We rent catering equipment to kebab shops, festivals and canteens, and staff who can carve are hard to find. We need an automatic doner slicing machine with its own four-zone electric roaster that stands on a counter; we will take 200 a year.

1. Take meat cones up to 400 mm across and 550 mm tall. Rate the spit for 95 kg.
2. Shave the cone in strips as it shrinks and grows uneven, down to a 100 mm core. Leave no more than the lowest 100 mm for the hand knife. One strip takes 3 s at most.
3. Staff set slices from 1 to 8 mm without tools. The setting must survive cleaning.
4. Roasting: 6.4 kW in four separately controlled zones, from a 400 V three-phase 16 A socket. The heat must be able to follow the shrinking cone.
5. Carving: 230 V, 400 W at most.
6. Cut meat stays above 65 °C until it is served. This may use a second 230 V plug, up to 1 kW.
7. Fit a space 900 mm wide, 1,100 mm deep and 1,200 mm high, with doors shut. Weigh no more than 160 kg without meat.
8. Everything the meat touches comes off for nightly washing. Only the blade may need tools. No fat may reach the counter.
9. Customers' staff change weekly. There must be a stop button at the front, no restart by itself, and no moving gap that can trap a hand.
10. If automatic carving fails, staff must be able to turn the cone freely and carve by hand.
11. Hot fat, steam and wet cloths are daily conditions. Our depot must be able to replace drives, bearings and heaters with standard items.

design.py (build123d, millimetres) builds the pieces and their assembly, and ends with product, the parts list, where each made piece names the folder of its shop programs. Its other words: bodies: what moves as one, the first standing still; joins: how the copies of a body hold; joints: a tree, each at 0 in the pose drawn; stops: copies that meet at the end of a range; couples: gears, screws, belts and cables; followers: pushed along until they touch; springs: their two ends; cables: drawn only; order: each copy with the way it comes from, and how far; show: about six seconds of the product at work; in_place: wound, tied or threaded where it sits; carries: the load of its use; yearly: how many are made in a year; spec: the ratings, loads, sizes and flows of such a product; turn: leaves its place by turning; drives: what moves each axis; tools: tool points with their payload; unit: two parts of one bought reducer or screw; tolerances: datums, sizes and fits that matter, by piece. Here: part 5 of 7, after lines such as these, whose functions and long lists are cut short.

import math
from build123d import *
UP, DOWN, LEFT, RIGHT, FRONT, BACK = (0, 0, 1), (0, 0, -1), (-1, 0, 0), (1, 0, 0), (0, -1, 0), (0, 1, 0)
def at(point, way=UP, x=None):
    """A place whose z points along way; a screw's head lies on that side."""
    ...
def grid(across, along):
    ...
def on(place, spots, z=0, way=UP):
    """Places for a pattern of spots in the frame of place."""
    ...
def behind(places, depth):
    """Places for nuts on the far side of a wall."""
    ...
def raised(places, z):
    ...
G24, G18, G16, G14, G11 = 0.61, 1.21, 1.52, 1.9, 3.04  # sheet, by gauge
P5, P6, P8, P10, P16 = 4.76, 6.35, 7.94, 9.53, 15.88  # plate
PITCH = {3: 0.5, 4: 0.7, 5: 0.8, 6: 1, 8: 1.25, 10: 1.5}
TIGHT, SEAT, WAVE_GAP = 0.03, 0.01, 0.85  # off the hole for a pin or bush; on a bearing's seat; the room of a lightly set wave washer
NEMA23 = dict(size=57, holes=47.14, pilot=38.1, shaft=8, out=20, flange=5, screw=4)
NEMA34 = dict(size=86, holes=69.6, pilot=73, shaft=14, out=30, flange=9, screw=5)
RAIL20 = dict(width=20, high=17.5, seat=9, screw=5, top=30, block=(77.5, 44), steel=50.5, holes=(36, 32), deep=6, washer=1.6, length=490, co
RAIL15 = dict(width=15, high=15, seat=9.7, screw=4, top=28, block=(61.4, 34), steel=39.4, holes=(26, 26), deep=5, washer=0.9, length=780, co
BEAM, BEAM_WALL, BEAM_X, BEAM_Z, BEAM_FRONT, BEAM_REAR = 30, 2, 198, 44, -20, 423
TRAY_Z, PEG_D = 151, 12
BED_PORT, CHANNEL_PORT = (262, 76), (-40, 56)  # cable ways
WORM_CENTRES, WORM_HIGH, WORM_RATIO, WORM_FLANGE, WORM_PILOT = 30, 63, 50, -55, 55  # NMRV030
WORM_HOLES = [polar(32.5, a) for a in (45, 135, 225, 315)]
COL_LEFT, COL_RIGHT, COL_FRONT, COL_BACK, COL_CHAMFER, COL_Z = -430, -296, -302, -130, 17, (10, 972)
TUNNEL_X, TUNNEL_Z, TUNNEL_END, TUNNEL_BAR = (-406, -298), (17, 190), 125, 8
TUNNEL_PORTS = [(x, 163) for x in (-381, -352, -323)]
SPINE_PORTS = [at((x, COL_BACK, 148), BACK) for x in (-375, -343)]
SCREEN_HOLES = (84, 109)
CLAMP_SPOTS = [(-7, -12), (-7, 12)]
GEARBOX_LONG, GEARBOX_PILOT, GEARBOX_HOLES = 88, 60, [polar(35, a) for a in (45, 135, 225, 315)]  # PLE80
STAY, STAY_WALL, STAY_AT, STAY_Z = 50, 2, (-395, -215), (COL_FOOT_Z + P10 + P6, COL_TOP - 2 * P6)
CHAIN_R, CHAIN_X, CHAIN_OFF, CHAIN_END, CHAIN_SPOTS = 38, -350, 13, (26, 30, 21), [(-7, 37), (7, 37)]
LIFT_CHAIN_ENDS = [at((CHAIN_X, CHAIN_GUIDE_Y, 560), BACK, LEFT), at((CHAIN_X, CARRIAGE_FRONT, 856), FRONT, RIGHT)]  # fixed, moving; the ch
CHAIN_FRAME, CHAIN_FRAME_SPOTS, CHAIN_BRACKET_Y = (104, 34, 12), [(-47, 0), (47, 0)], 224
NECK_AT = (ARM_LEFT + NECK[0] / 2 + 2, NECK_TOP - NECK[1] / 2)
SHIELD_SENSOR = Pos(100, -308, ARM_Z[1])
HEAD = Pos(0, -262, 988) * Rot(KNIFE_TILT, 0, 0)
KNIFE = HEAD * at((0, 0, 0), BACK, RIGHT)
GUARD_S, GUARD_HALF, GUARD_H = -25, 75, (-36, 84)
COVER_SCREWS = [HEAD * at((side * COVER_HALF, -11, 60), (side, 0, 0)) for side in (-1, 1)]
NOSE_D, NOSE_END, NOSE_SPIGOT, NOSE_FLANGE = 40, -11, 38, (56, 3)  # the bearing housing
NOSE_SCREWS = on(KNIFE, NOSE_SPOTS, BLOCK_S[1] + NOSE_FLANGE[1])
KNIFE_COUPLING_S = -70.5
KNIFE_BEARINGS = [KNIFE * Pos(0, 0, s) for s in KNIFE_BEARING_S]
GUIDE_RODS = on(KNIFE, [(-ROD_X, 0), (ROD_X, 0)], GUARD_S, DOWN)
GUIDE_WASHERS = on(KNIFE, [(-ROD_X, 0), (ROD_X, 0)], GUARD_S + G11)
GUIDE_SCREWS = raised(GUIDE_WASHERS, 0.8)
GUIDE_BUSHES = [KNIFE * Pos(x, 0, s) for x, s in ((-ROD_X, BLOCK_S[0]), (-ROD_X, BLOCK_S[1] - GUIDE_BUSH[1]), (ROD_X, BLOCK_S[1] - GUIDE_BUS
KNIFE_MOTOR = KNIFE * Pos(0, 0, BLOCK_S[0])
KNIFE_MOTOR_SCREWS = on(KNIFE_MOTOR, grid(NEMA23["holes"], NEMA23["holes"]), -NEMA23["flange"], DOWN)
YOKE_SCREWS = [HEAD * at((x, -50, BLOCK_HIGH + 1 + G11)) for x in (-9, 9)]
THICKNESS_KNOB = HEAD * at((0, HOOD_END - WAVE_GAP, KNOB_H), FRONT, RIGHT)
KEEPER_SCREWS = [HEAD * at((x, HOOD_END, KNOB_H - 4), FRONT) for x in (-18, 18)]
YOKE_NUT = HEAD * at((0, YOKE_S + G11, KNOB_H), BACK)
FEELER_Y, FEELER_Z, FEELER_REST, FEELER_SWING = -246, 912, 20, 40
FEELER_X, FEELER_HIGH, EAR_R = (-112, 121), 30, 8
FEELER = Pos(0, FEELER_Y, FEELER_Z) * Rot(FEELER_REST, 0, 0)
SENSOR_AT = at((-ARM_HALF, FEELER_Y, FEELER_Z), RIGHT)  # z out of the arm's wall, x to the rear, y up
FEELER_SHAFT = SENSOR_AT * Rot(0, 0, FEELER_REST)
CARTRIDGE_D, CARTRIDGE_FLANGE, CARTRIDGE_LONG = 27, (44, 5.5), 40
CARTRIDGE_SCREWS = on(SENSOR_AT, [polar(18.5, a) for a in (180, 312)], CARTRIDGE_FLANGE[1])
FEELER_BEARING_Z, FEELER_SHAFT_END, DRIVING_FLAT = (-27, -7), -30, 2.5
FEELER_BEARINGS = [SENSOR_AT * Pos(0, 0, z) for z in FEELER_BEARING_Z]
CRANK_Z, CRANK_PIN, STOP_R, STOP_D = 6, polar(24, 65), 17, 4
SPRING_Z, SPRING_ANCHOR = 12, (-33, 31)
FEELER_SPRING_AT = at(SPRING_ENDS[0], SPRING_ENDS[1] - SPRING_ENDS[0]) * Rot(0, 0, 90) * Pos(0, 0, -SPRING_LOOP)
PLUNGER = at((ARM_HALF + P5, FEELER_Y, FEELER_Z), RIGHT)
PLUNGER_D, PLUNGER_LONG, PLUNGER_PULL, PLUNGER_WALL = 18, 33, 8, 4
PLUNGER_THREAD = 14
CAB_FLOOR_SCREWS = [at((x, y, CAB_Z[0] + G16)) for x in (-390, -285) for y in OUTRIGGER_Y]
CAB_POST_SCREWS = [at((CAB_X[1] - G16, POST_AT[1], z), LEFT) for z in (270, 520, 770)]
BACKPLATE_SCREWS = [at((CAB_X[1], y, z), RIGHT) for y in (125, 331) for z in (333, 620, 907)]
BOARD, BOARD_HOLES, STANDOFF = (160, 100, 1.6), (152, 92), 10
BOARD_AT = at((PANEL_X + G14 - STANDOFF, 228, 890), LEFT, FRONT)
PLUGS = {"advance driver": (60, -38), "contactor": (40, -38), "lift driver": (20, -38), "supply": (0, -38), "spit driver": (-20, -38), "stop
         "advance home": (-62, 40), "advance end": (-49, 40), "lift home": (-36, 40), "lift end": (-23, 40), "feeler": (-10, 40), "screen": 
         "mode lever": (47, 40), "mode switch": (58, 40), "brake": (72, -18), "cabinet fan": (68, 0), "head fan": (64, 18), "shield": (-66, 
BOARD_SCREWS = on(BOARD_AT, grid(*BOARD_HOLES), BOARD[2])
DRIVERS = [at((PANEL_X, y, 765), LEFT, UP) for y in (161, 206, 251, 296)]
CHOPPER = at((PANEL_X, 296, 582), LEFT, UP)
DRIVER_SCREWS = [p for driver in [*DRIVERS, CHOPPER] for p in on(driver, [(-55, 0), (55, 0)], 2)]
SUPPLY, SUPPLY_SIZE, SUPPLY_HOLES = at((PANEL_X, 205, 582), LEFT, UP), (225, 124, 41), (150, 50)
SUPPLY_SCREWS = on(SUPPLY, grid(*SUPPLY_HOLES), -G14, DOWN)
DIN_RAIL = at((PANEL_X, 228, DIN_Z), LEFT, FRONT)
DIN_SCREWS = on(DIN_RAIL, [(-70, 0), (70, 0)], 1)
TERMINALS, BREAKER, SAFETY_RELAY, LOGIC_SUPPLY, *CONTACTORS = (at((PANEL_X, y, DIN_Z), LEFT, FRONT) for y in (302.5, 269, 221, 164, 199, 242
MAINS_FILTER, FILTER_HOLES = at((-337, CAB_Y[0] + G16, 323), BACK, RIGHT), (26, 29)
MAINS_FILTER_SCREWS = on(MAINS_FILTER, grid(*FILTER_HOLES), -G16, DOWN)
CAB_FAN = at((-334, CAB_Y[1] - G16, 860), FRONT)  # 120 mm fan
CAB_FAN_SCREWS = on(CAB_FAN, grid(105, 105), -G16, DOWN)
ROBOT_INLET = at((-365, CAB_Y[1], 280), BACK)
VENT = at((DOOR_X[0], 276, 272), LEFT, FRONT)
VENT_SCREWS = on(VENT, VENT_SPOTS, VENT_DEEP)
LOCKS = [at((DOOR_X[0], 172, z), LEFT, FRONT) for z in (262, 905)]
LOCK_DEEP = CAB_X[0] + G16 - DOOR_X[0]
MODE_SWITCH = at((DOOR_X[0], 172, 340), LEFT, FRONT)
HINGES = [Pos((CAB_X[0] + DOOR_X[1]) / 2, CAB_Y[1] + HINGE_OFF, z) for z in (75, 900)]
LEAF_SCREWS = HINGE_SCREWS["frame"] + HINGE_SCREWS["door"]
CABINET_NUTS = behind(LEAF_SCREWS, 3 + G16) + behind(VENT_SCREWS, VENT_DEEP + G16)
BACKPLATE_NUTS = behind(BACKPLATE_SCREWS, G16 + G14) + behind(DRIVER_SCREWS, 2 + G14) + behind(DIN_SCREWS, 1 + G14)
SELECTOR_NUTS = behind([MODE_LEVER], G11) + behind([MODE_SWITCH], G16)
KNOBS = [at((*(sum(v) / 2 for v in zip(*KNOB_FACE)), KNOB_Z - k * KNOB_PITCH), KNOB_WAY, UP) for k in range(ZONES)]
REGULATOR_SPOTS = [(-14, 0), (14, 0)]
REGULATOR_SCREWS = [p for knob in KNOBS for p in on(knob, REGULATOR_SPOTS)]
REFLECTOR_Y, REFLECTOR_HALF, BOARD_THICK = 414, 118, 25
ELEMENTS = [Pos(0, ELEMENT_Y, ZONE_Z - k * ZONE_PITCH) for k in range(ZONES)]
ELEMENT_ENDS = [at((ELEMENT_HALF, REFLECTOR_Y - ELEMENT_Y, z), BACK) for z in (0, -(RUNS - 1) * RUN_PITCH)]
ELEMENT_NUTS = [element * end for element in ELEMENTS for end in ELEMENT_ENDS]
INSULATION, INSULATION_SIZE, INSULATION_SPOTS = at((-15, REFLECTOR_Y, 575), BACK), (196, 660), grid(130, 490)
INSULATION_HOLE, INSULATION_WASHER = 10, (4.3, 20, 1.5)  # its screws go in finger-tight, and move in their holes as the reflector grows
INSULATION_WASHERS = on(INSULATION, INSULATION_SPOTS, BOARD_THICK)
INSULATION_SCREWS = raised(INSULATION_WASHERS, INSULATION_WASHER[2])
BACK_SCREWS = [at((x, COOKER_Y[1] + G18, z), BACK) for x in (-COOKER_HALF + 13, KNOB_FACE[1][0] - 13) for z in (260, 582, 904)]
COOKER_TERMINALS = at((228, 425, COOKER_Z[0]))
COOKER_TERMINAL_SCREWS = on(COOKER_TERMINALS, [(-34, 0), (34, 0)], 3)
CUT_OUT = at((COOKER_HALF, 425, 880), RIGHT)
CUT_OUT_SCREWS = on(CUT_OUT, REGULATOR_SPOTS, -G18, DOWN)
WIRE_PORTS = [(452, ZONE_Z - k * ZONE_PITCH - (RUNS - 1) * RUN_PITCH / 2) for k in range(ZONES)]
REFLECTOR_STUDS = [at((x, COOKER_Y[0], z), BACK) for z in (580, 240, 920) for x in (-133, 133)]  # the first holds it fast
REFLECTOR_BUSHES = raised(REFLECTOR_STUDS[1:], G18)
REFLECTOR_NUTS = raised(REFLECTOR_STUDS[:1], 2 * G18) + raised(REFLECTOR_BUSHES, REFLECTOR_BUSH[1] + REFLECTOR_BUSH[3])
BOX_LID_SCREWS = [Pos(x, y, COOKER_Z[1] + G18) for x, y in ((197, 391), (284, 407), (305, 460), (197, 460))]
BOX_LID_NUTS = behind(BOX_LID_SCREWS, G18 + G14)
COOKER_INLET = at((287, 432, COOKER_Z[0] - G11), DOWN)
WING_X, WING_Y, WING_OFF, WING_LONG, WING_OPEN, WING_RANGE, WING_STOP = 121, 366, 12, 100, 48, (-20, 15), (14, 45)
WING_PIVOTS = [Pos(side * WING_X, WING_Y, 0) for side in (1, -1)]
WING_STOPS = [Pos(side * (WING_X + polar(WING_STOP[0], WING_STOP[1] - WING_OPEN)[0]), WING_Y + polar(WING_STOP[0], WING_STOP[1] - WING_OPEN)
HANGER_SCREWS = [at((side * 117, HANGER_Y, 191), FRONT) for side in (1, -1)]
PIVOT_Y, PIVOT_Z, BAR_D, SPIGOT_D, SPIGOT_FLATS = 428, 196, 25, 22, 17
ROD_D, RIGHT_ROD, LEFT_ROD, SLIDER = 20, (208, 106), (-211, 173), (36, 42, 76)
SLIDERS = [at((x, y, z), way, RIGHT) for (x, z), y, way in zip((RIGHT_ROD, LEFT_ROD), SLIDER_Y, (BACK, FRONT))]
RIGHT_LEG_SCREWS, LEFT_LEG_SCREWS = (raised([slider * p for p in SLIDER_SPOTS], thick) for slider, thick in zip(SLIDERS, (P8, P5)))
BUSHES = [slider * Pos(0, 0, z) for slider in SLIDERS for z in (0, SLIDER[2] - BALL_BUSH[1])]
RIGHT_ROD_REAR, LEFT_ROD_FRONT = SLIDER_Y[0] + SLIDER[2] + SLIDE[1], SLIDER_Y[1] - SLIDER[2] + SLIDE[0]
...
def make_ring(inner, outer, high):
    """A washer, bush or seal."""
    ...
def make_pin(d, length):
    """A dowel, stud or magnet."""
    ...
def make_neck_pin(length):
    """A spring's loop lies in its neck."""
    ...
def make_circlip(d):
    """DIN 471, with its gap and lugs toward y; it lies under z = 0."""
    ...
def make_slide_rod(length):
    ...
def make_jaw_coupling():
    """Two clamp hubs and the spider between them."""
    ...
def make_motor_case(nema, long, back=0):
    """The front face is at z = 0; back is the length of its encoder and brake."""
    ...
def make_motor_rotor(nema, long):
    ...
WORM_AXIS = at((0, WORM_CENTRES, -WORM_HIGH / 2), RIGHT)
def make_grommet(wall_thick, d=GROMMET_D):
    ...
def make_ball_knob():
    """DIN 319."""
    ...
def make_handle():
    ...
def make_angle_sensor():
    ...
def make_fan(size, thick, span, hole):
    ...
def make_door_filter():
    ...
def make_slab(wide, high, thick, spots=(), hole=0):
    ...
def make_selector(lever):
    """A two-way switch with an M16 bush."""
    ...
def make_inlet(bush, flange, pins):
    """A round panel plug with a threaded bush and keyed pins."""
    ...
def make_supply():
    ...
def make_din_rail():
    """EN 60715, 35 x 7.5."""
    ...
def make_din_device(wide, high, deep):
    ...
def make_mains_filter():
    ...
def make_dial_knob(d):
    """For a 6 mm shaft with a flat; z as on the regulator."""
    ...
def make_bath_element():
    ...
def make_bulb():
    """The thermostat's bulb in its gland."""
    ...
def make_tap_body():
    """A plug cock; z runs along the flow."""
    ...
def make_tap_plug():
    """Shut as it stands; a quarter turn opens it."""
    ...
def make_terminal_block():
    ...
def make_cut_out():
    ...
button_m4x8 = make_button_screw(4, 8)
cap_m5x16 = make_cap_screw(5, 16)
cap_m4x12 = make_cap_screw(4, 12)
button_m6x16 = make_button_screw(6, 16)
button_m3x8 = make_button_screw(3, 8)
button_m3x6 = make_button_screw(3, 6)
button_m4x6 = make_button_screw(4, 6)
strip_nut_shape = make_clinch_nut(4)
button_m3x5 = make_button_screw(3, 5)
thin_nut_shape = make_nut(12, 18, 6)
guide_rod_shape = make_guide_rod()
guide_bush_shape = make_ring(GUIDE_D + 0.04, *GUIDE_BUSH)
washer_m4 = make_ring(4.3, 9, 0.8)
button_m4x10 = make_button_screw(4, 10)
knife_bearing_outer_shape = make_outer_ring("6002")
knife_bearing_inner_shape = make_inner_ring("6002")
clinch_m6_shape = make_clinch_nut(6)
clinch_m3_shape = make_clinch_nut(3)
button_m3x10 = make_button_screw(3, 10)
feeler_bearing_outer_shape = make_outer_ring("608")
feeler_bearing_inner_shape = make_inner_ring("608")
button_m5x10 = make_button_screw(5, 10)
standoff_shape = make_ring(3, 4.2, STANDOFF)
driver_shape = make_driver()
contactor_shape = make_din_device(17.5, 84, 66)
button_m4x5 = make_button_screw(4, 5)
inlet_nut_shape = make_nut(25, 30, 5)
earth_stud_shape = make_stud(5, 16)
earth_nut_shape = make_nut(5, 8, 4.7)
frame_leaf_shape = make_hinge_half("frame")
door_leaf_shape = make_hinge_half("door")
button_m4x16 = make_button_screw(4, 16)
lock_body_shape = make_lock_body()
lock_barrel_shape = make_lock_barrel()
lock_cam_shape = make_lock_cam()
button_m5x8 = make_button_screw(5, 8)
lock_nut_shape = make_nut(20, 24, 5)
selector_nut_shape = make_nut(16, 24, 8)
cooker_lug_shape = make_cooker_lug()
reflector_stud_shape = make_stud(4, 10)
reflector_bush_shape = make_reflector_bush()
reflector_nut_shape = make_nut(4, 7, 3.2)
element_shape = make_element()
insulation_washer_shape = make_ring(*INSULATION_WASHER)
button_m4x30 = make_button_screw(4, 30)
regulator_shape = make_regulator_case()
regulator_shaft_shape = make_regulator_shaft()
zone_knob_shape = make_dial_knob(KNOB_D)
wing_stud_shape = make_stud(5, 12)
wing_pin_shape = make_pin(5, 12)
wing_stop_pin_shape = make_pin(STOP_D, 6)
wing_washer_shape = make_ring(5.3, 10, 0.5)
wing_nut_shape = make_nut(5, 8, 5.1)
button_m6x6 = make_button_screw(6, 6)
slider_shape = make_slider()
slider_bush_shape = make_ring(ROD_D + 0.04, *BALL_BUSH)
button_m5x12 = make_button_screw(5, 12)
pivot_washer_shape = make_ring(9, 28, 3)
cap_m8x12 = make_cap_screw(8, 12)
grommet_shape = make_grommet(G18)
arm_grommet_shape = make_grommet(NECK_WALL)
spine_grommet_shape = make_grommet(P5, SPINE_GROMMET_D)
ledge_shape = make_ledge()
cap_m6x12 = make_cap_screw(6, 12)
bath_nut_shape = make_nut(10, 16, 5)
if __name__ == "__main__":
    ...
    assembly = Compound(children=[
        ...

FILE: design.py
        *[place * guide_rod_shape for place in GUIDE_RODS],  # Guide rod
        *[place * washer_m4 for place in GUIDE_WASHERS],  # Guide rod washer
        *[place * button_m4x8 for place in GUIDE_SCREWS],  # Guide rod screw
        KNIFE * Pos(0, 0, GUARD_S + G11) * make_grommet(G11, NOSE_D + 4),  # Wiper-1
        KNIFE * make_spindle_block(),  # Spindle block-1
        *[place * guide_bush_shape for place in GUIDE_BUSHES],  # Guide bush
        KNIFE * make_knife_housing(),  # Knife housing-1
        *[place * button_m3x8 for place in NOSE_SCREWS],  # Knife housing screw
        *[place * knife_bearing_outer_shape for place in KNIFE_BEARINGS],  # Knife bearing outer
        *[place * knife_bearing_inner_shape for place in KNIFE_BEARINGS],  # Knife bearing inner
        KNIFE_BEARINGS[0] * Pos(0, 0, 9) * make_bearing_spacer(),  # Bearing spacer-1
        KNIFE * Pos(0, 0, NOSE_END - 7) * make_ring(20, 32, 7),  # Knife seal-1
        KNIFE * make_knife_spindle(),  # Knife spindle-1
        KNIFE_MOTOR * make_motor_case(NEMA23, 69),  # Knife motor-1
        KNIFE_MOTOR * make_motor_rotor(NEMA23, 69),  # Knife rotor-1
        *[place * cap_m4x12 for place in KNIFE_MOTOR_SCREWS],  # Knife motor screw
        KNIFE_BEARINGS[0] * make_circlip(15),  # Knife circlip-1
        KNIFE * Pos(0, 0, KNIFE_COUPLING_S) * make_jaw_coupling(),  # Knife coupling-1
        KNIFE * make_blade(),  # Blade-1
        KNIFE * make_blade_screw(),  # Blade screw-1
        HEAD * make_yoke(),  # Yoke-1
        *[place * button_m4x10 for place in YOKE_SCREWS],  # Yoke screw
        YOKE_NUT * clinch_m6_shape,  # Yoke nut-1
        THICKNESS_KNOB * make_thickness_knob(),  # Thickness knob-1
        THICKNESS_KNOB * Pos(0, 0, -WAVE_GAP) * make_ring(8.4, 16, WAVE_GAP),  # Knob washer-1
        THICKNESS_KNOB * Pos(0, 0, -WAVE_GAP - G16) * make_keeper(),  # Keeper-1
        *[place * button_m3x5 for place in KEEPER_SCREWS],  # Keeper screw
        *[place * clinch_m3_shape for place in behind(KEEPER_SCREWS, G16 + G14)],  # Keeper nut
        FEELER * make_feeler_bar(),  # Feeler bar-1
        FEELER * at((FEELER_X[0], 0, 0), RIGHT) * make_driving_ear(),  # Driving ear-1
        FEELER * at((FEELER_X[1] - P5, 0, 0), RIGHT) * make_plunger_ear(),  # Plunger ear-1
        SENSOR_AT * make_sensor_cartridge(),  # Sensor cartridge-1
        *[place * button_m3x10 for place in CARTRIDGE_SCREWS],  # Cartridge screw
        *[place * clinch_m3_shape for place in behind(CARTRIDGE_SCREWS, CARTRIDGE_FLANGE[1] + G14)],  # Cartridge nut
        *[place * feeler_bearing_outer_shape for place in FEELER_BEARINGS],  # Feeler bearing outer
        *[place * feeler_bearing_inner_shape for place in FEELER_BEARINGS],  # Feeler bearing inner
        FEELER_SHAFT * make_feeler_shaft(),  # Feeler shaft-1
        FEELER_SHAFT * Pos(0, 0, CRANK_Z) * make_feeler_crank(),  # Feeler crank-1
        FEELER_SHAFT * Pos(0, 0, FEELER_SHAFT_END - 3) * make_pin(6, 3),  # Magnet-1
        FEELER_SHAFT * Pos(0, 0, FEELER_BEARING_Z[0]) * make_circlip(8),  # Feeler circlip-1
        SENSOR_AT * Pos(0, 0, CARTRIDGE_FLANGE[1] - 5) * make_ring(12, 22, 5),  # Feeler seal-1
        SENSOR_AT * Pos(0, 0, -CARTRIDGE_LONG) * make_angle_sensor(),  # Angle sensor-1
        SENSOR_AT * Pos(0, STOP_R) * make_pin(STOP_D, 10),  # Feeler stop pin-1
        FEELER_SHAFT * Pos(*CRANK_PIN, CRANK_Z) * make_neck_pin(8),  # Crank pin-1
        SENSOR_AT * Pos(*SPRING_ANCHOR, -G14) * make_neck_pin(16),  # Anchor pin-1
        FEELER_SPRING_AT * make_feeler_spring(),  # Feeler spring-1
        PLUNGER * make_plunger_body(),  # Plunger body-1
        PLUNGER * make_plunger_pin(),  # Plunger pin-1
        PLUNGER * make_plunger_spring(),  # Plunger spring-1
        PLUNGER * Pos(0, 0, PLUNGER_LONG) * make_ball_knob(),  # Ball knob-1
        Location() * make_cabinet_shell(),  # Cabinet shell-1
        Location() * make_cabinet_top(),  # Cabinet top-1
        Location() * make_cabinet_floor(),  # Cabinet floor-1
        *[place * button_m5x10 for place in CAB_FLOOR_SCREWS],  # Cabinet floor screw
        *[place * button_m4x6 for place in CAB_POST_SCREWS],  # Cabinet post screw
        Location() * make_backplate(),  # Backplate-1
        *[place * button_m4x6 for place in BACKPLATE_SCREWS],  # Backplate screw
        *[place * strip_nut_shape for place in BACKPLATE_NUTS],  # Backplate nut
        *[place * standoff_shape for place in on(BOARD_AT, grid(*BOARD_HOLES), -STANDOFF)],  # Standoff
        BOARD_AT * make_main_board(),  # Main board-1
        *[place * button_m3x6 for place in BOARD_SCREWS],  # Board screw
        *[place * driver_shape for place in DRIVERS[:3]],  # Stepper driver
        DRIVERS[3] * driver_shape,  # Knife driver-1
        CHOPPER * driver_shape,  # Brake chopper-1
        *[place * button_m4x6 for place in DRIVER_SCREWS],  # Driver screw
        SUPPLY * make_supply(),  # Motor supply-1
        *[place * button_m4x5 for place in SUPPLY_SCREWS],  # Supply screw
        DIN_RAIL * make_din_rail(),  # Mounting rail-1
        *[place * button_m4x6 for place in DIN_SCREWS],  # Mounting rail screw
        TERMINALS * make_din_device(30.5, 56, 44),  # Terminals-1
        BREAKER * make_din_device(35.5, 84, 72),  # Breaker-1
        *[place * contactor_shape for place in CONTACTORS],  # Contactor
        SAFETY_RELAY * make_din_device(22.5, 100, 100),  # Safety relay-1
        LOGIC_SUPPLY * make_din_device(52, 90, 58),  # Logic supply-1
        MAINS_FILTER * make_mains_filter(),  # Mains filter-1
        *[place * button_m4x6 for place in MAINS_FILTER_SCREWS],  # Mains filter screw
        CAB_FAN * make_fan(120, 25, 105, 4),  # Cabinet fan-1
        *[place * button_m4x10 for place in CAB_FAN_SCREWS],  # Cabinet fan screw
        ROBOT_INLET * make_inlet(25, 36, 3),  # Mains inlet-1
        COOKER_INLET * make_inlet(25, 36, 5),  # Cooker inlet-1
        *[place * inlet_nut_shape for place in INLET_NUTS],  # Inlet nut
        *[place * earth_stud_shape for place in EARTH_STUDS],  # Earth stud
        *[place * earth_nut_shape for place in EARTH_NUTS],  # Earth nut
        Location() * make_door(),  # Door-1
        *[place * frame_leaf_shape for place in HINGES],  # Frame leaf
        *[place * door_leaf_shape for place in HINGES],  # Door leaf
        *[place * button_m4x8 for place in LEAF_SCREWS],  # Hinge screw
        *[place * strip_nut_shape for place in CABINET_NUTS],  # Cabinet nut
        VENT * make_vent_hood(),  # Vent hood-1
        VENT * make_door_filter(),  # Door filter-1
        *[place * button_m4x16 for place in VENT_SCREWS],  # Vent screw
        *[place * lock_body_shape for place in LOCKS],  # Lock body
        *[place * lock_barrel_shape for place in LOCKS],  # Lock barrel
        *[place * lock_cam_shape for place in LOCKS],  # Lock cam
        *[place * button_m5x8 for place in behind(LOCKS, LOCK_DEEP + 3)],  # Cam screw
        *[place * lock_nut_shape for place in behind(LOCKS, G16)],  # Lock nut
        MODE_SWITCH * make_selector(9),  # Mode switch-1
        *[place * selector_nut_shape for place in SELECTOR_NUTS],  # Selector nut
        Location() * make_cooker_front(),  # Cooker front-1
        Location() * make_knob_box(),  # Knob box-1
        Location() * make_cooker_top(),  # Cooker top-1
        Location() * make_knob_box_lid(),  # Knob box lid-1
        *[place * button_m4x6 for place in BOX_LID_SCREWS],  # Knob box screw
        *[place * strip_nut_shape for place in BOX_LID_NUTS],  # Knob box nut
        Location() * make_cover_loop(),  # Cover loop-1
        Location() * make_cooker_floor(),  # Cooker floor-1
        *[place * cooker_lug_shape for place in COOKER_LUGS],  # Cooker lug
        at((0, PIVOT_Y, PIVOT_Z), RIGHT) * make_cross_bar(),  # Cross bar-1
        Location() * make_reflector(),  # Reflector-1
        Location() * make_element_comb(),  # Element comb-1
        *[place * reflector_stud_shape for place in REFLECTOR_STUDS],  # Reflector stud
        *[place * reflector_bush_shape for place in REFLECTOR_BUSHES],  # Reflector bush
        *[place * reflector_nut_shape for place in REFLECTOR_NUTS],  # Reflector nut
        *[place * element_shape for place in ELEMENTS],  # Element
        *[place * thin_nut_shape for place in ELEMENT_NUTS],  # Element nut
        INSULATION * make_slab(*INSULATION_SIZE, BOARD_THICK, INSULATION_SPOTS, INSULATION_HOLE),  # Insulation-1
        *[place * insulation_washer_shape for place in INSULATION_WASHERS],  # Insulation washer
        *[place * button_m4x30 for place in INSULATION_SCREWS],  # Insulation screw

        *[place * strip_nut_shape for place in COOKER_NUTS],  # Cooker nut
        Location() * make_cooker_back(),  # Cooker back-1
        *[place * button_m4x8 for place in BACK_SCREWS],  # Back screw
        *[place * regulator_shape for place in REGULATORS],  # Regulator
        *[place * regulator_shaft_shape for place in REGULATORS],  # Regulator shaft
        *[place * zone_knob_shape for place in REGULATORS],  # Zone knob
        *[place * button_m4x6 for place in REGULATOR_SCREWS],  # Regulator screw
        COOKER_TERMINALS * make_terminal_block(),  # Cooker terminals-1
        *[place * button_m4x6 for place in COOKER_TERMINAL_SCREWS],  # Terminal screw
        CUT_OUT * make_cut_out(),  # Cut-out-1
        *[place * button_m3x6 for place in CUT_OUT_SCREWS],  # Cut-out screw
        WING_PIVOTS[0] * Rot(0, 0, -WING_OPEN) * make_right_wing(),  # Right wing-1
        WING_PIVOTS[1] * Rot(0, 0, 180 + WING_OPEN) * make_left_wing(),  # Left wing-1
        *[place * wing_stud_shape for place in WING_STUDS],  # Wing stud
        *[place * wing_pin_shape for place in WING_PINS],  # Wing pin
        *[place * wing_stop_pin_shape for place in WING_STOPS],  # Wing stop pin
        *[place * wing_washer_shape for place in raised(WING_STUDS, G14 + G18)],  # Wing washer
        *[place * wing_nut_shape for place in raised(WING_STUDS, G14 + G18 + WAVE_GAP)],  # Wing nut
        *[place * button_m6x6 for place in HANGER_SCREWS],  # Hanger screw
        at((RIGHT_ROD[0], BEAM_FRONT, RIGHT_ROD[1]), BACK) * make_slide_rod(ROD_LONG[0]),  # Long rod-1
        at((LEFT_ROD[0], LEFT_ROD_FRONT, LEFT_ROD[1]), BACK) * make_slide_rod(ROD_LONG[1]),  # Short rod-1
        *[place * button_m6x16 for place in ROD_SCREWS],  # Rod screw
        *[place * slider_shape for place in SLIDERS],  # Slider
        *[place * slider_bush_shape for place in BUSHES],  # Slider bush
        Location() * make_right_leg(),  # Right leg-1
        Location() * make_left_leg(),  # Left leg-1
        *[place * cap_m5x16 for place in RIGHT_LEG_SCREWS],  # Right leg screw
        *[place * button_m5x12 for place in LEFT_LEG_SCREWS],  # Left leg screw
        SLIDE_LOCK * make_slide_lock(),  # Slide lock-1
        PIVOT_ENDS[1] * Pos(0, 0, -P5) * make_tilt_crank(),  # Tilt crank-1
        TILT_KNOB * make_tilt_knob(),  # Tilt knob-1
        TILT_STOP * make_ring(8.1, 18, TILT_WASHER),  # Tilt washer-1
        TILT_STOP * Pos(0, 0, TILT_WASHER) * make_ring(8.2, 16, SHOULDER[1] - P5 - TILT_WASHER),  # Tilt spring-1
        TILT_STOP * Pos(0, 0, SHOULDER[1] - P5) * make_shoulder_screw(),  # Tilt stop-1
        *[place * pivot_washer_shape for place in PIVOT_ENDS],  # Pivot washer
        *[place * cap_m8x12 for place in raised(PIVOT_ENDS, 3)],  # Pivot screw
        *[place * grommet_shape for place in GROMMETS],  # Grommet
        *[place * arm_grommet_shape for place in ARM_GROMMETS],  # Arm grommet
        CHANNEL_GROMMET * make_grommet(G11),  # Channel grommet-1
        BED_GROMMET * make_grommet(P10),  # Bed grommet-1
        *[place * spine_grommet_shape for place in SPINE_PORTS],  # Spine grommet
        Location() * make_pan(),  # Pan-1
        PAN_KNOB * make_pan_knob(),  # Pan knob-1
        Location() * make_pan_lug(),  # Pan lug-1
        Location() * make_pan_rail(),  # Pan rail-1
        *[place * ledge_shape for place in LEDGES],  # Ledge
        LIDS[0] * make_left_lid(),  # Left lid-1
        LIDS[1] * make_right_lid(),  # Right lid-1
        Pos(sum(PAN_X) / 2, sum(PAN_Y) / 2, PAN_Z[0] + G18) * make_sieve(),  # Sieve-1
        Location() * make_drip_tray(),  # Drip tray-1
        Pos(0, 0, TRAY_Z + G18) * make_tray_collar(),  # Tray collar-1
        Location() * make_bath_case(),  # Bath case-1
        Location() * make_bath_tank(),  # Bath tank-1
        Location() * make_bath_tank_end(),  # Bath tank end-1
        Location() * make_bath_bulkhead(),  # Bath bulkhead-1
        Location() * make_bath_frame(),  # Bath frame-1
        Location() * make_bath_gasket(),  # Bath gasket-1
        Location() * make_bath_cover(),  # Bath cover-1
        *[place * button_m4x6 for place in BATH_SCREWS],  # Bath screw
        DRAIN * make_drain_pipe(),  # Drain pipe-1
        TAP * make_tap_body(),  # Tap body-1
        TAP_PLUG * make_tap_plug(),  # Tap plug-1
        Location() * make_pan_guide(),  # Pan guide-1
        BATH_INLET * make_inlet(16, 22, 3),  # Bath inlet-1
        BATH_INLET * at((0, 0, -G16), DOWN) * make_nut(16, 19, 4),  # Bath inlet nut-1
        HANDLE * make_handle(),  # Handle-1
        *[place * cap_m6x12 for place in HANDLE_SCREWS],  # Handle screw
        *[place * clinch_m6_shape for place in behind(HANDLE_SCREWS, 6 + G16)],  # Handle nut
        BATH_REGULATOR * regulator_shape,  # Thermostat-1
        BATH_REGULATOR * regulator_shaft_shape,  # Thermostat shaft-1
        BATH_REGULATOR * make_dial_knob(44),  # Bath knob-1
        *[place * button_m4x6 for place in THERMOSTAT_SCREWS],  # Thermostat screw
        BATH_ELEMENT * make_bath_element(),  # Bath element-1
        BULB * make_bulb(),  # Thermostat bulb-1
        BATH_REGULATOR * make_ring(6, 9, G16),  # Thermostat seal-1
        *[place * bath_nut_shape for place in BATH_NUTS + [BULB_NUT]],  # Bath nut
    ])


# ================================================================ product
STAINLESS, ALUMINIUM = "stainless steel 304", "aluminium 6061-T6"
HARDENED = "stainless steel 420"
ALONG_KNIFE = KNIFE.z_axis.direction


def made(folder, material=STAINLESS, finish=None, **words):
    return {"folder": folder, "material": material, "finish": finish or material, **words}


def bought(name, finish=None, grams=None, **words):
    return {"bought": name, **({"finish": finish} if finish else {}), **({"grams": grams} if grams else {}), **words}


def xyz(place):
    return [round(v, 3) for v in (place.position if isinstance(place, Location) else place)]


def screwed(d, places, depth, pitch=None, male=False):
    return [{"male": male, "d": d, "pitch": pitch or PITCH[d], "from": xyz(p), "to": xyz(p * Pos(0, 0, -depth))} for p in places]


def each(name, places):
    return [f"{name}-{k + 1}" for k in range(len(places))]


def joined(how, holders, copies):
    """Joins each copy to the one holder, or to the holder of the same rank."""
    return [[copy, holders[k * len(holders) // len(copies)], how] for k, copy in enumerate(copies)]


def put(copies, way, travel=60):
    return {"put": copies, "from": [round(v, 5) for v in way], "travel": travel}


def fit(copies, places, travel=40, sense=1):
    """Steps that bring each copy in along its own axis."""
    ways = {}
    for copy, place in zip(copies, places):
        ways.setdefault(tuple(round(sense * v, 5) + 0 for v in place.z_axis.direction), []).append(copy)
    return [put(group, way, travel) for way, group in ways.items()]


def group(name, steps, way=None, travel=60, path=None):
    return [{"group": name, "steps": steps}, {"put": ["@" + name], "path": path} if path else put(["@" + name], way, travel)]


def joint(name, kind, on_body, place, moves=None, sense=1, **words):
    """A joint along the z of place."""
    return {"name": name, "type": kind, "on": on_body, "moves": moves or name, "at": xyz(place), "axis": [round(sense * v, 6) for v in place.z_axis.direction], **words}


def cable(d, finish="black rubber", **runs):
    """A cable that is tied to each body along its corners, bent to four diameters, and hangs free from one body to the next."""
    through = []
    for body, corners in runs.items():
        points = [Vector(c) for c in corners]
        legs = [b - a for a, b in zip(points, points[1:])]
        stations = [(points[0], legs[0])]
        for corner, before, after in zip(points[1:], legs, legs[1:]):
            reach = min(max(4 * d * math.tan(math.radians(before.get_angle(after) / 2)), d), 0.49 * before.length, 0.49 * after.length)
            stations += [(corner - before.normalized() * reach, before), (corner + after.normalized() * reach, after)]
        through += [[body, xyz(point), xyz(way.normalized())] for point, way in stations + [(points[-1], legs[-1])]]
    return {"d": d, "finish": finish, "through": through}


def spot(place, x=0, y=0, z=0):
    return (place * Pos(x, y, z)).position


def jumper(d, a, b, out, finish="black rubber"):
    """From terminal to terminal in the cabinet, standing off to x = out."""
    return cable(d, finish, base=[a, (out, a.Y, a.Z), (out, b.Y, b.Z), b])


def down_from(start, lane):
    """Out from the backplate and down the cabinet."""
    return [start, (lane, start.Y, start.Z), (lane, start.Y, 370)]


def board_plug(name):
    return spot(BOARD_AT, *PLUGS[name], BOARD[2])


def from_board(name):
    return down_from(board_plug(name), -388 if PLUGS[name][1] > 0 else -380)


def from_driver(k, x=-34):
    return down_from(spot(DRIVERS[k], x, 0, 76), -380)


def from_encoder(k):
    return from_driver(k, 10)


def to_column(d, source, port, dx, dz, column, **more):
    """Through the advance's energy chain, whose bend lies in the cabinet's foot."""
    x, z = TUNNEL_PORTS[port][0] + dx, TUNNEL_PORTS[port][1] + dz
    upper = z + 2 * (CHAIN_R - dz)
    return cable(d, base=[*source, (x, 190, 300), (x, 190, upper), (x, CHAIN_BRACKET_Y + CHAIN_FRAME[2], upper)], column=[(x, TUNNEL_END + CHAIN_FRAME[2], z), (x, TUNNEL_END - 28, z), *column], **more)


def through_spine(x, z, y):
    return [(x, COL_BACK + 50, z), (x, y, z)]


def up_the_stay(x, low, high):
    """Tied to the stay's front."""
    return [(x, STAY_AT[1] - STAY / 2 - 4, z) for z in (low, high)]


def to_head(d, source, dx, dz, lane, arm):
    """Up the stay, through the lift's energy chain, and into the neck."""
    x, z, (fixed, moving) = -370 + dx, 148 + dz, (spot(end, z=CHAIN_OFF) + Vector(lane, 0, 0) for end in LIFT_CHAIN_ENDS)
    column = [*through_spine(x, z, -168), (x + 14, -190, z), (x + 14, -250, z), *up_the_stay(-386 + lane, z + 40, 634), (fixed.X, fixed.Y, 634), fixed]
    y, z = NECK_PORT.position.Y + dx, NECK_AT[1] + dz
    return to_column(d, source, 0, dx, dz, column, arm=[moving, (moving.X, moving.Y, z), (-312, y, z), (NECK_AT[0] + dx, y, z), (NECK_AT[0] + dx, -246, z), *arm])


def to_front(d, source, dx, dz, x, high, column):
    """Up the stay to the column's front."""
    return to_column(d, source, 1, dx, dz, [*through_spine(-349, 148 + dz, -170), (-349, -205, 176 + dz), (-349, -262, 176 + dz), (x, -262, 176 + dz), *up_the_stay(x, 230, high), *column])


def to_duct(d, source, dy, dz, duct):
    """Through the bed and along its channel."""
    y, z = BED_PORT[0] + dy, BED_PORT[1] + dz
    return cable(d, base=[*source, (-284, y, 250), (-284, y, z), (-214, y, z), (-214, CHANNEL_PORT[0] + dy, CHANNEL_PORT[1] + dz), (-160, CHANNEL_PORT[0] + dy, CHANNEL_PORT[1] + dz), *duct])


def zone_wires(k):
    """Cut-out to regulator, and regulator to both ends of its element."""
    feed, (port_y, port_z) = spot(REGULATORS[k], 14, 0, -40), WIRE_PORTS[k]
    top, inward = spot(CUT_OUT, 5 * k - 8, 0, 24), KNOBS[k].z_axis.direction * -26
    wires = [cable(5, "white glass fibre", cooker=[top, (232, top.Y, top.Z), (232, top.Y, top.Z - 40), feed + inward + Vector(0, 0, 30), feed + inward, feed])]
    for side, end in zip((1, -1), ELEMENT_ENDS):
        start, tip = spot(REGULATORS[k], -10, 8 * side, -40), spot(ELEMENTS[k] * end, z=30)
        wires.append(cable(3, "white glass fibre", cooker=[start, start + inward, (215, port_y, port_z + 4 * side), (150, port_y, port_z + 4 * side), (130, 462, tip.Z), (tip.X, 462, tip.Z), tip]))
    return wires


def bridge(a, b):
    """From the back of one button to the next."""
    return cable(2, column=[spot(a, 2, z=-20), spot(a, 2, z=-36), spot(b, -2, z=-36), spot(b, -2, z=-20)])


def shave(knife):
    """One strip: the advance follows the cone, and the feeler lies at its slope of 4 to 5 degrees."""
    return [{"move": {"advance": 131.2, "feeler": 4 - FEELER_REST, "knife": knife + 270}, "seconds": 0.3},
            {"move": {"advance": 139.1, "lift": -300, "feeler": 5 - FEELER_REST, "knife": knife + 720}, "seconds": 0.5, "steady": True},
            {"move": {"advance": 153.7, "lift": -470, "knife": knife + 1440}, "seconds": 0.7, "steady": True}]


product = {
    "name": "Doner cutting robot with electric cooker",
    "yearly": 200,
    "pieces": {
        # base
        "Bed": made("bed"),
        "Sole": made("sole"),
        "Outrigger": made("outrigger"),
        "Bed channel": made("bed_channel"),
        "Drive duct": made("drive_duct"),
        "Duct end": made("duct_end"),
        "Side beam": made("side_beam"),
        "Beam plug": bought("ribbed plug for a 30 x 30 x 2 tube", "grey plastic", 4, material="LDPE"),
        "Rear beam": made("rear_beam"),
        "Front rod bracket": made("front_rod_bracket"),
        "Rear rod bracket": made("rear_rod_bracket"),
        "Left rod bracket": made("left_rod_bracket"),
        "Foot boss": made("foot_boss"),
        "Tray peg": made("tray_peg"),
        "Bath peg": made("bath_peg"),
        "Tray bracket": made("tray_bracket"),
        "Stop lug": made("stop_lug"),
        "Motor plate": made("motor_plate"),
        "Post": made("post"),
        "Post plate": made("post_plate"),
        "Levelling foot": bought("levelling foot M10 x 62, 44 across, stainless", STAINLESS, 95, threads=screwed(10, [Pos(0, 0, 84)], 62, male=True)),
        "Foot nut": bought("ISO4032 M10", STAINLESS),
        "Front plate": made("front_plate"),
        "Front plate screw": bought("ISO7380 M4x12", STAINLESS),
        "Rail guard": made("rail_guard"),
        "Guard screw": bought("ISO7380 M4x8", STAINLESS),
        # advance axis
        "Advance rail": bought("linear guide HGR20 x 490 with HGH20CA blocks", STAINLESS, 1080),
        "Advance rail screw": bought("ISO4762 M5x16", STAINLESS),
        "Advance block": bought("linear guide HGR20 x 490 with HGH20CA blocks", STAINLESS, 300, threads=screwed(5, on(Pos(), grid(*RAIL20["holes"]), RAIL20["top"]), RAIL20["deep"])),
        "Block spacer": made("block_spacer", ALUMINIUM),
        "Advance block washer": bought("spring lock washer DIN 7980 M5, stainless", STAINLESS, 0.4),
        "Advance block screw": bought("ISO4762 M5x30", STAINLESS),
        "Bearing block": made("bearing_block", ALUMINIUM),
        "Bearing block screw": bought("ISO4762 M5x30", STAINLESS),
        "Bearing cover": made("bearing_cover"),
        "Bearing cover screw": bought("ISO4762 M4x10", STAINLESS),
        "Screw bearing outer": bought("BEARING 6001"),
        "Screw bearing inner": bought("BEARING 6001"),
        "Ball screw": bought("ball screw SFU1605 x 353 with its nut", STAINLESS, 480, threads=screwed(12, [Pos(0, 0, 31)], 15, 1, male=True)),
        "Ball nut": bought("ball screw SFU1605 x 353 with its nut", STAINLESS, 190),
        "Shaft lock nut": bought("bearing lock nut M12 x 1", "blackened steel", 12, threads=screwed(12, [Pos(0, 0, 12)], 12, 1)),
        "Nut bracket": made("nut_bracket", ALUMINIUM),
        "Ball nut screw": bought("ISO4762 M5x20", STAINLESS),
        "Nut bracket screw": bought("ISO4762 M5x20", STAINLESS),
        "Coupling": bought("Oldham coupling 25 x 30 with clamp hubs and a bored disc, bores 8 and 10, 3 Nm", ALUMINIUM, 32),
        "Advance motor": bought("stepper motor NEMA 23 with a 1000-line encoder, 2 Nm, 48 V 4 A", "black paint", 820),
        "Advance rotor": bought("stepper motor NEMA 23 with a 1000-line encoder, 2 Nm, 48 V 4 A", STAINLESS, 290),
        "Advance motor screw": bought("ISO4762 M4x10", STAINLESS),
        "Buffer": bought("rubber buffer 15 x 20, M4 inside", "black rubber", 6, material="rubber NBR", threads=screwed(4, [at((0, 0, 0), DOWN)], 10)),
        "Buffer screw": bought("ISO7380 M4x12", STAINLESS),
        "Limit switch": bought("inductive proximity sensor in a V3 case, range 4 mm, 24 V, NPN", "#e07b20 plastic", 20),
        "Switch screw": bought("ISO4762 M3x14", STAINLESS),
        # spit
        "Worm case": bought("worm gearbox NMRV030, 50:1", "grey paint", 750, threads=screwed(6, on(Pos(), WORM_HOLES), 11) + screwed(4, on(WORM_AXIS, grid(NEMA23["holes"], NEMA23["holes"]), WORM_FLANGE, DOWN), 10)),
        "Worm": bought("worm gearbox NMRV030, 50:1", STAINLESS, 130),
        "Worm wheel": bought("worm gearbox NMRV030, 50:1", "phosphor bronze", 320),
        "Spit motor": bought("stepper motor NEMA 23 with a 1000-line encoder, 1.2 Nm, 48 V 3 A", "black paint", 560),
        "Spit rotor": bought("stepper motor NEMA 23 with a 1000-line encoder, 1.2 Nm, 48 V 3 A", STAINLESS, 200),
        "Spit motor screw": bought("ISO4762 M4x12", STAINLESS),
        "Spit housing": made("spit_housing"),
        "Housing screw": bought("ISO4762 M6x20", STAINLESS),
        "Spit bearing outer": bought("BEARING 6003"),
        "Spit bearing inner": bought("BEARING 6003"),
        "Thrust seat": bought("thrust ball bearing 51104", STAINLESS, 22),
        "Thrust washer": bought("thrust ball bearing 51104", STAINLESS, 16),
        "Spit seal": bought("shaft seal 30 x 42 x 7, FKM", "black rubber", 9, material="rubber FKM"),
        "Drive hub": made("drive_hub"),
        "Hub cap": made("hub_cap"),
        "Cam ring": made("cam_ring"),
        "Hub ring": bought("ORING 26.5x2", "black rubber", material="rubber FKM"),
        "Hub cap screw": bought("ISO4026 M4x5", STAINLESS),
        "Key": bought("parallel key DIN 6885 A 5 x 5 x 30", STAINLESS, 6),
        "Drive ball": bought("BALL 10"),
        "Centre ball": bought("BALL 8"),
        "Spit foot": made("spit_foot"),
        "Spit bar": made("spit_bar"),
        "Spit tip": made("spit_tip"),
        "Meat plate": made("meat_plate"),
        "Meat": bought("cone of doner meat", "#a85a22 paint", prop=True),
        "Spit arm": made("spit_arm"),
        "Spit arm screw": bought("ISO7380 M6x16", STAINLESS),
        "Socket sleeve": made("socket_sleeve"),
        "Socket pin": made("socket_pin"),
        "Tip bush": bought("sintered bronze bush 8 x 12 x 12", "phosphor bronze", 5, material="sintered bronze"),
        "Wing screw": bought("wing screw DIN 316 M6 x 24, stainless", STAINLESS, 18, threads=screwed(6, [Pos(0, 0, 24)], 24, male=True)),
        "Mode lever": bought("selector switch 16 mm with a long lever, 24 V 3 A", "black plastic", 25, threads=screwed(16, [Pos()], 14, 1.5, male=True)),
        # column
        "Carriage plate": made("carriage_plate"),
        "Spine": made("spine"),
        "Column foot": made("column_foot"),
        "Column head": made("column_head"),
        "Buffer lug": made("buffer_lug"),
        "Column stay": made("column_stay"),
        "Stay plate": made("stay_plate"),
        "Stay screw": bought("ISO4762 M6x12", STAINLESS),
        "Chain guide": made("chain_guide"),
        "Chain bracket": made("chain_bracket"),
        "Lift chain end": bought("energy chain 10 x 18 inside, R38, 440 long, with end brackets", "black plastic", 45),
        "Lift chain screw": bought("ISO7380 M3x6", STAINLESS),
        "Advance chain end": bought("energy chain 26 x 84 inside, R38, 220 long, with flange ends", "black plastic", 110, threads=screwed(3, on(Pos(), CHAIN_FRAME_SPOTS, 0, DOWN), CHAIN_FRAME[2])),
        "Advance chain screw": bought("ISO7380 M3x8", STAINLESS),
        "Tunnel bar": made("tunnel_bar"),
        "Tunnel cover": made("tunnel_cover"),
        "Tunnel screw": bought("ISO7380 M4x8", STAINLESS),
        "Lift filter": bought("filter cassette 93 x 110", "black plastic", 30),
        "Lift filter screw": bought("ISO7380 M3x8", STAINLESS),
        "Lift filter nut": bought("CLINCH M3", HARDENED),
        "Column shell": made("column_shell"),
        "Shell screw": bought("ISO7380 M4x8", STAINLESS),
        "Slot strip": made("slot_strip"),
        "Strip screw": bought("ISO7380 M4x6", STAINLESS),
        "Strip nut": bought("CLINCH M4", HARDENED),
        "Slot cover": made("slot_cover"),
        "Slot cover screw": bought("ISO7380 M4x6", STAINLESS),
        "Column cap": made("column_cap"),
        "Column cap screw": bought("ISO7380 M4x8", STAINLESS),
        "Vent plug": bought("breather plug M10", "black plastic", 4, threads=screwed(10, [Pos()], 8, male=True)),
        "Pod": made("pod"),
        "Pod bracket": made("pod_bracket"),
        "Pod screw": bought("ISO7380 M4x6", STAINLESS),
        "Pod nut": bought("CLINCH M4", HARDENED),
        "Screen frame": made("screen_frame"),
        "Touchscreen": bought("touch panel 4.3 inch, 24 V 4 W, RS-485", "#1c1c1e plastic", 260, threads=screwed(3, on(Pos(), grid(*SCREEN_HOLES), 0, DOWN), 5)),
        "Screen screw": bought("ISO7380 M3x5", STAINLESS),
        "Button panel": made("button_panel"),
        "Red button": bought("push button 12 mm, 24 V 1 A", "#c0281e plastic", 6, threads=screwed(12, [Pos()], 12, 0.75, male=True)),
        "Yellow button": bought("push button 12 mm, 24 V 1 A", "#e6c619 plastic", 6, threads=screwed(12, [Pos()], 12, 0.75, male=True)),
        "Green button": bought("push button 12 mm, two contacts, 24 V 1 A", "#2e9a48 plastic", 6, threads=screwed(12, [Pos()], 12, 0.75, male=True)),
        "Amber button": bought("push button 12 mm, 24 V 1 A", "#e8a01c plastic", 6, threads=screwed(12, [Pos()], 12, 0.75, male=True)),
        "Orange button": bought("push button 12 mm, 24 V 1 A", "#e0601c plastic", 6, threads=screwed(12, [Pos()], 12, 0.75, male=True)),
        "Button nut": bought("ISO4035 M12x0.75", STAINLESS),
        "Stop plate": bought("legend plate for a 22 mm stop button", "#f0c814 plastic", 2),
        "Stop button": bought("emergency stop button 22 mm, two normally closed contacts, 24 V 3 A", "#c8201c plastic", 30),
        "Stop contacts": bought("emergency stop button 22 mm, two normally closed contacts, 24 V 3 A", "black plastic", 35),
        # lift axis
        "Lift rail": bought("linear guide HGR15 x 780 with HGH15CA blocks", STAINLESS, 1130),
        "Lift rail screw": bought("ISO4762 M4x14", STAINLESS),
        "Lift block": bought("linear guide HGR15 x 780 with HGH15CA blocks", STAINLESS, 180, threads=screwed(4, on(Pos(), grid(*RAIL15["holes"]), RAIL15["top"]), RAIL15["deep"])),
        "Lift block washer": bought("spring lock washer DIN 127 M4, stainless", STAINLESS, 0.2),
        "Lift block screw": bought("ISO4762 M4x12", STAINLESS),
        "Planetary case": bought("planetary gearbox PLE80, 3:1, with a clamp hub", ALUMINIUM, 1350, threads=screwed(6, on(Pos(), GEARBOX_HOLES), 10) + screwed(5, on(Pos(), grid(NEMA34["holes"], NEMA34["holes"]), -GEARBOX_LONG, DOWN), 14)),
        "Planetary input": bought("planetary gearbox PLE80, 3:1, with a clamp hub", STAINLESS, 250),
        "Planetary output": bought("planetary gearbox PLE80, 3:1, with a clamp hub", STAINLESS, 500),
        "Gearbox screw": bought("ISO7380 M6x12", STAINLESS),
        "Lift motor": bought("stepper motor NEMA 34 with a 1000-line encoder, 4.5 Nm, 48 V 5 A, with a 24 V 2 Nm spring brake", "black paint", 2430),
        "Lift rotor": bought("stepper motor NEMA 34 with a 1000-line encoder, 4.5 Nm, 48 V 5 A, with a 24 V 2 Nm spring brake", STAINLESS, 850),
        "Lift motor screw": bought("ISO4762 M5x20", STAINLESS),
        "Pulley": bought("timing pulley HTD 5M, 24 teeth, 15 wide, bore 20 with keyway", ALUMINIUM, 55, threads=screwed(4, [at((16, 0, 14), RIGHT)], 6)),
        "Pulley set screw": bought("ISO4026 M4x6", STAINLESS),
        "Idler wheel": bought("idler pulley HTD 5M, 24 teeth, on its own ball bearings", ALUMINIUM, 50),
        "Idler hub": bought("idler pulley HTD 5M, 24 teeth, on its own ball bearings", STAINLESS, 16),
        "Idler fork": made("idler_fork", ALUMINIUM),
        "Idler pin": bought("ISO2338 8x26", STAINLESS),
        "Tension screw": bought("ISO4762 M5x20", STAINLESS),
        "Tension nut": bought("ISO4035 M5", STAINLESS),
        "Belt": bought("timing belt HTD 5M, 15 wide, 1800 long", "black rubber", 110, material="rubber CR"),
        "Nip guard": made("nip_guard"),
        "Nip guard screw": bought("ISO7380 M4x6", STAINLESS),
        "Belt clamp": bought("toothed clamp for an HTD 5M belt, 15 wide", ALUMINIUM, 45, threads=screwed(4, on(Pos(), CLAMP_SPOTS, 0, DOWN), 9)),
        "Belt clamp screw": bought("ISO4762 M4x14", STAINLESS),
        # arm
        "Lift plate": made("lift_plate"),
        "Switch flag": made("switch_flag"),
        "Neck": made("neck"),
        "Arm floor": made("arm_floor"),
        "Arm roof": made("arm_roof"),
        "Arm end roof": made("arm_end_roof", threads=screwed(8, [SHIELD_SENSOR], P5, 1)),
        "Arm front wall": made("arm_front_wall"),
        "Arm back wall": made("arm_back_wall"),
        "Cheek": made("cheek", threads=screwed(PLUNGER_THREAD, [PLUNGER], P5, 1)),
        "Head tray": made("head_tray"),
        "Head sill": made("head_sill"),
        "Knife guard": made("knife_guard", threads=screwed(5, raised([HEAD.inverse() * p for p in COVER_SCREWS], -G18), G11)),
        "Cover pin": bought("grooved pin DIN 1473, 4 x 6", STAINLESS, 0.6),
        "Head fan": bought("fan 40 x 10, 24 V 1 W", "black plastic", 14),
        "Head filter": bought("filter cassette 60 x 52", "black plastic", 10),
        "Head filter screw": bought("ISO7380 M3x8", STAINLESS),
        "Head filter nut": bought("CLINCH M3", HARDENED),
        "Head fan screw": bought("ISO4762 M3x12", STAINLESS),
        "Hood": made("hood"),
        "Hood end": made("hood_end"),
        "Hood screw": bought("ISO7380 M4x6", STAINLESS),
        "Hood nut": bought("CLINCH M4", HARDENED),
        "Blade cover": made("blade_cover"),
        "Cover screw": made("cover_screw", threads=screwed(5, [Pos(0, 0, -1.5)], COVER_SHANK - 1.5, male=True)),
        "Splash shield": made("splash_shield"),
        "Shield pin": made("shield_pin"),
        "Shield sensor": bought("inductive proximity sensor M8 x 1 with a hexagon collar, range 2 mm, 24 V, NPN", STAINLESS, 12, threads=screwed(8, [Pos()], 20, 1, male=True)),
        # cutting unit
        "Guide rod": made("guide_rod"),
        "Guide rod washer": bought("ISO7089 M4", STAINLESS),
        "Guide rod screw": bought("ISO7380 M4x8", STAINLESS),
        "Guide bush": bought("plain bush 8 x 10 x 10, PTFE lined", "phosphor bronze", 2, material="sintered bronze"),
        "Wiper": bought("wiper grommet 40 for a 44 hole in 3 sheet", "black rubber", 3, material="silicone"),
        "Spindle block": made("spindle_block", ALUMINIUM),
        "Knife housing": made("knife_housing"),
        "Knife housing screw": bought("ISO7380 M3x8", STAINLESS),
        "Knife bearing outer": bought("ball bearing 6002-2RS, clearance C3", "steel", 21),
        "Knife bearing inner": bought("ball bearing 6002-2RS, clearance C3", "steel", 9),
        "Bearing spacer": made("bearing_spacer", ALUMINIUM),
        "Knife seal": bought("shaft seal 20 x 32 x 7, FKM", "black rubber", 7, material="rubber FKM"),
        "Knife spindle": made("knife_spindle", threads=screwed(8, [Pos(0, 0, -0.2)], 11)),
        "Knife motor": bought("brushless motor 57 mm, 48 V 125 W, 0.4 Nm at 3000 rpm, with Hall sensors", "black paint", 600),
        "Knife rotor": bought("brushless motor 57 mm, 48 V 125 W, 0.4 Nm at 3000 rpm, with Hall sensors", STAINLESS, 250),
        "Knife motor screw": bought("ISO4762 M4x12", STAINLESS),
        "Knife circlip": bought("circlip DIN 471, 15 x 1, stainless", STAINLESS, 0.7, flexible=True),
        "Knife coupling": bought("jaw coupling 20 x 25 with clamp hubs, bores 8 and 8, 5 Nm", ALUMINIUM, 17),
        "Blade": made("blade", "stainless steel 420"),
        "Blade screw": made("blade_screw", threads=screwed(8, [Pos(0, 0, -2)], 6, male=True)),
        "Yoke": made("yoke"),
        "Yoke screw": bought("ISO7380 M4x10", STAINLESS),
        "Yoke nut": bought("CLINCH M6", HARDENED),
        "Thickness knob": made("thickness_knob"),
        "Knob washer": bought("wave spring washer 8.4 x 16 x 0.25, 1.6 high when free, 20 N as fitted, stainless", STAINLESS, 0.3),
        "Keeper": made("keeper"),
        "Keeper screw": bought("ISO7380 M3x5", STAINLESS),
        "Keeper nut": bought("CLINCH M3", HARDENED),
        # feeler
        "Feeler bar": made("feeler_bar"),
        "Driving ear": made("driving_ear"),
        "Plunger ear": made("plunger_ear"),
        "Sensor cartridge": made("sensor_cartridge"),
        "Cartridge screw": bought("ISO7380 M3x10", STAINLESS),
        "Cartridge nut": bought("CLINCH M3", HARDENED),
        "Feeler bearing outer": bought("BEARING 608"),
        "Feeler bearing inner": bought("BEARING 608"),
        "Feeler shaft": made("feeler_shaft"),
        "Feeler crank": made("feeler_crank"),
        "Feeler circlip": bought("circlip DIN 471, 8 x 0.8, stainless", STAINLESS, 0.2, flexible=True),
        "Feeler seal": bought("shaft seal 12 x 22 x 5, FKM, without a spring", "black rubber", 3, material="rubber FKM"),
        "Magnet": bought("disc magnet 6 x 3, SmCo, magnetised across its diameter", "chrome", 0.7),
        "Angle sensor": bought("magnetic angle sensor, 12 bit, 5 V, potted", "black plastic", 8),
        "Feeler stop pin": bought("grooved pin DIN 1473, 4 x 10", STAINLESS, 1),
        "Crank pin": bought("grooved pin with a neck, DIN 1469, 3 x 8", STAINLESS, 0.4),
        "Anchor pin": bought("grooved pin with a neck, DIN 1469, 3 x 16", STAINLESS, 0.8),
        "Feeler spring": made("feeler_spring"),
        "Plunger body": made("plunger_body", threads=screwed(PLUNGER_THREAD, [Pos(0, 0, -1.6)], P5 - 1.6, 1, male=True)),
        "Plunger pin": made("plunger_pin"),
        "Plunger spring": made("plunger_spring"),
        "Ball knob": bought("ball knob DIN 319, 20 mm, M5", "black plastic", 6, threads=screwed(5, [at((0, 0, 0), DOWN)], 10)),
        # cabinet
        "Cabinet shell": made("cabinet_shell"),
        "Cabinet top": made("cabinet_top"),
        "Cabinet floor": made("cabinet_floor"),
        "Cabinet floor screw": bought("ISO7380 M5x10", STAINLESS),
        "Cabinet post screw": bought("ISO7380 M4x6", STAINLESS),
        "Backplate": made("backplate", "aluminium 5052-H32"),
        "Backplate screw": bought("ISO7380 M4x6", STAINLESS),
        "Backplate nut": bought("CLINCH M4", STAINLESS),
        "Standoff": bought("STANDOFF M3x10", STAINLESS),
        "Main board": made("main_board", "FR4", finish="green plastic"),
        "Board screw": bought("ISO7380 M3x6", STAINLESS),
        "Stepper driver": bought("closed-loop stepper driver 80 V 6 A, step and direction, with a ready contact", "black paint", 280),
        "Knife driver": bought("brushless motor driver 80 V 8 A, Hall inputs, with a ready contact; it brakes when disabled", "black paint", 280),
        "Brake chopper": bought("brake chopper with its resistor, clamps at 54 V, 50 W", "black paint", 220),
        "Driver screw": bought("ISO7380 M4x6", STAINLESS),
        "Motor supply": bought("power supply 230 V to 48 V 12.5 A, 600 W", ALUMINIUM, 950, threads=screwed(4, on(Pos(), grid(*SUPPLY_HOLES), 0, DOWN), 4)),
        "Supply screw": bought("ISO7380 M4x5", STAINLESS),
        "Mounting rail": bought("mounting rail EN 60715, 35 x 7.5 x 180", "zinc steel", 60),
        "Mounting rail screw": bought("ISO7380 M4x6", STAINLESS),
        "Terminals": bought("terminal block with a rail clip, 5 ways with earth, 400 V 24 A", "grey plastic", 50),
        "Breaker": bought("circuit breaker with a rail clip, two poles, 230 V C6 A", "white plastic", 220),
        "Contactor": bought("contactor with a rail clip and a mirror contact, 230 V 20 A, coil 24 V 2 W", "grey plastic", 130),
        "Safety relay": bought("safety relay with a rail clip, two channels, monitored reset, two contacts at once and two after 0.5 s, 24 V 2 W", "#e6c619 plastic", 190),
        "Logic supply": bought("power supply with a rail clip, 230 V to 24 V 2.5 A, 60 W, fused", "grey plastic", 190),
        "Mains filter": bought("mains filter 230 V 6 A", "zinc steel", 110, threads=screwed(4, on(Pos(), grid(*FILTER_HOLES), 0, DOWN), 7)),
        "Mains filter screw": bought("ISO7380 M4x6", STAINLESS),
        "Cabinet fan": bought("fan 120 x 25, 24 V 3 W", "black plastic", 150, threads=screwed(4, on(Pos(), grid(105, 105), 0, DOWN), 25)),
        "Cabinet fan screw": bought("ISO7380 M4x10", STAINLESS),
        "Mains inlet": bought("panel plug M25, keyed, two poles and earth, 230 V 16 A", "black plastic", 35, threads=screwed(25, [Pos()], 14, 1.5, male=True)),
        "Cooker inlet": bought("panel plug M25, keyed, four poles and earth, 400 V 16 A", "black plastic", 40, threads=screwed(25, [Pos()], 14, 1.5, male=True)),
        "Inlet nut": bought("lock nut M25 x 1.5", "brass C360", 10, threads=screwed(25, [Pos(0, 0, 5)], 5, 1.5)),
        "Earth stud": bought("STUD M5x16", HARDENED),
        "Earth nut": bought("ISO4032 M5", STAINLESS),
        "Door": made("door"),
        "Frame leaf": bought("lift-off hinge 44 x 35, stainless", STAINLESS, 35),
        "Door leaf": bought("lift-off hinge 44 x 35, stainless", STAINLESS, 25),

        "Hinge screw": bought("ISO7380 M4x8", STAINLESS),
        "Cabinet nut": bought("CLINCH M4", HARDENED),
        "Vent hood": made("vent_hood"),
        "Door filter": bought("filter cassette 120 x 115", "black plastic", 35),
        "Vent screw": bought("ISO7380 M4x16", STAINLESS),
        "Lock body": bought("quarter-turn lock M20", "chrome", 30, threads=screwed(20, [Pos()], 18, 1.5, male=True)),
        "Lock barrel": bought("quarter-turn lock M20", "chrome", 25, threads=screwed(5, [at((0, 0, -LOCK_DEEP - 3), DOWN)], 11)),
        "Lock cam": bought("lock cam 52 x 3", "zinc steel", 22),
        "Cam screw": bought("ISO7380 M5x8", STAINLESS),
        "Lock nut": bought("lock nut M20 x 1.5", "zinc steel", 7, threads=screwed(20, [Pos(0, 0, 5)], 5, 1.5)),
        "Mode switch": bought("selector switch 16 mm, 24 V 3 A", "black plastic", 22, threads=screwed(16, [Pos()], 14, 1.5, male=True)),
        "Selector nut": bought("ISO4035 M16x1.5", STAINLESS),
        # cooker
        "Cooker front": made("cooker_front"),
        "Knob box": made("knob_box"),
        "Cooker top": made("cooker_top"),
        "Knob box lid": made("knob_box_lid"),
        "Knob box screw": bought("ISO7380 M4x6", STAINLESS),
        "Knob box nut": bought("CLINCH M4", HARDENED),
        "Cover loop": made("cover_loop"),
        "Cooker floor": made("cooker_floor"),
        "Cooker lug": made("cooker_lug"),
        "Cross bar": made("cross_bar"),
        "Reflector": made("reflector", finish="blackened steel"),
        "Reflector bush": made("reflector_bush"),
        "Element comb": made("element_comb", finish="blackened steel"),
        "Reflector stud": bought("STUD M4x10", HARDENED),
        "Reflector nut": bought("ISO4032 M4", STAINLESS),
        "Element": bought("sheathed heating element 230 V 1600 W", "#e0281e paint", 620, material=STAINLESS, threads=screwed(12, [p * Pos(0, 0, 12) for p in ELEMENT_ENDS], 12, 1, male=True)),
        "Element nut": bought("ISO4035 M12x1", STAINLESS),
        "Insulation": bought("calcium silicate board 25 mm, 1000 C", "white paint", 820),
        "Insulation washer": bought("penny washer 4.3 x 20 x 1.5, stainless", STAINLESS, 3.5),
        "Insulation screw": bought("ISO7380 M4x30", STAINLESS),
        "Cooker nut": bought("CLINCH M4", HARDENED),
        "Cooker back": made("cooker_back"),
        "Back screw": bought("ISO7380 M4x8", STAINLESS),
        "Regulator": bought("energy regulator 230 V 13 A with an off position", "black plastic", 70, threads=screwed(4, on(Pos(), REGULATOR_SPOTS), 7)),
        "Regulator shaft": bought("energy regulator 230 V 13 A with an off position", STAINLESS, 10),
        "Zone knob": bought("control knob 62 mm for a 6 mm flatted shaft", "black plastic", 30),
        "Regulator screw": bought("ISO7380 M4x6", STAINLESS),
        "Cooker terminals": bought("ceramic terminal block, 5 ways, 400 V 24 A", "white paint", 70),
        "Terminal screw": bought("ISO7380 M4x6", STAINLESS),
        "Cut-out": bought("thermal cut-out, three poles, 400 V 16 A, reset by hand", "black plastic", 60, threads=screwed(3, on(Pos(), REGULATOR_SPOTS, 0, DOWN), 7)),
        "Cut-out screw": bought("ISO7380 M3x6", STAINLESS),
        "Right wing": made("right_wing"),
        "Left wing": made("left_wing"),
        "Wing stud": bought("STUD M5x12", HARDENED),
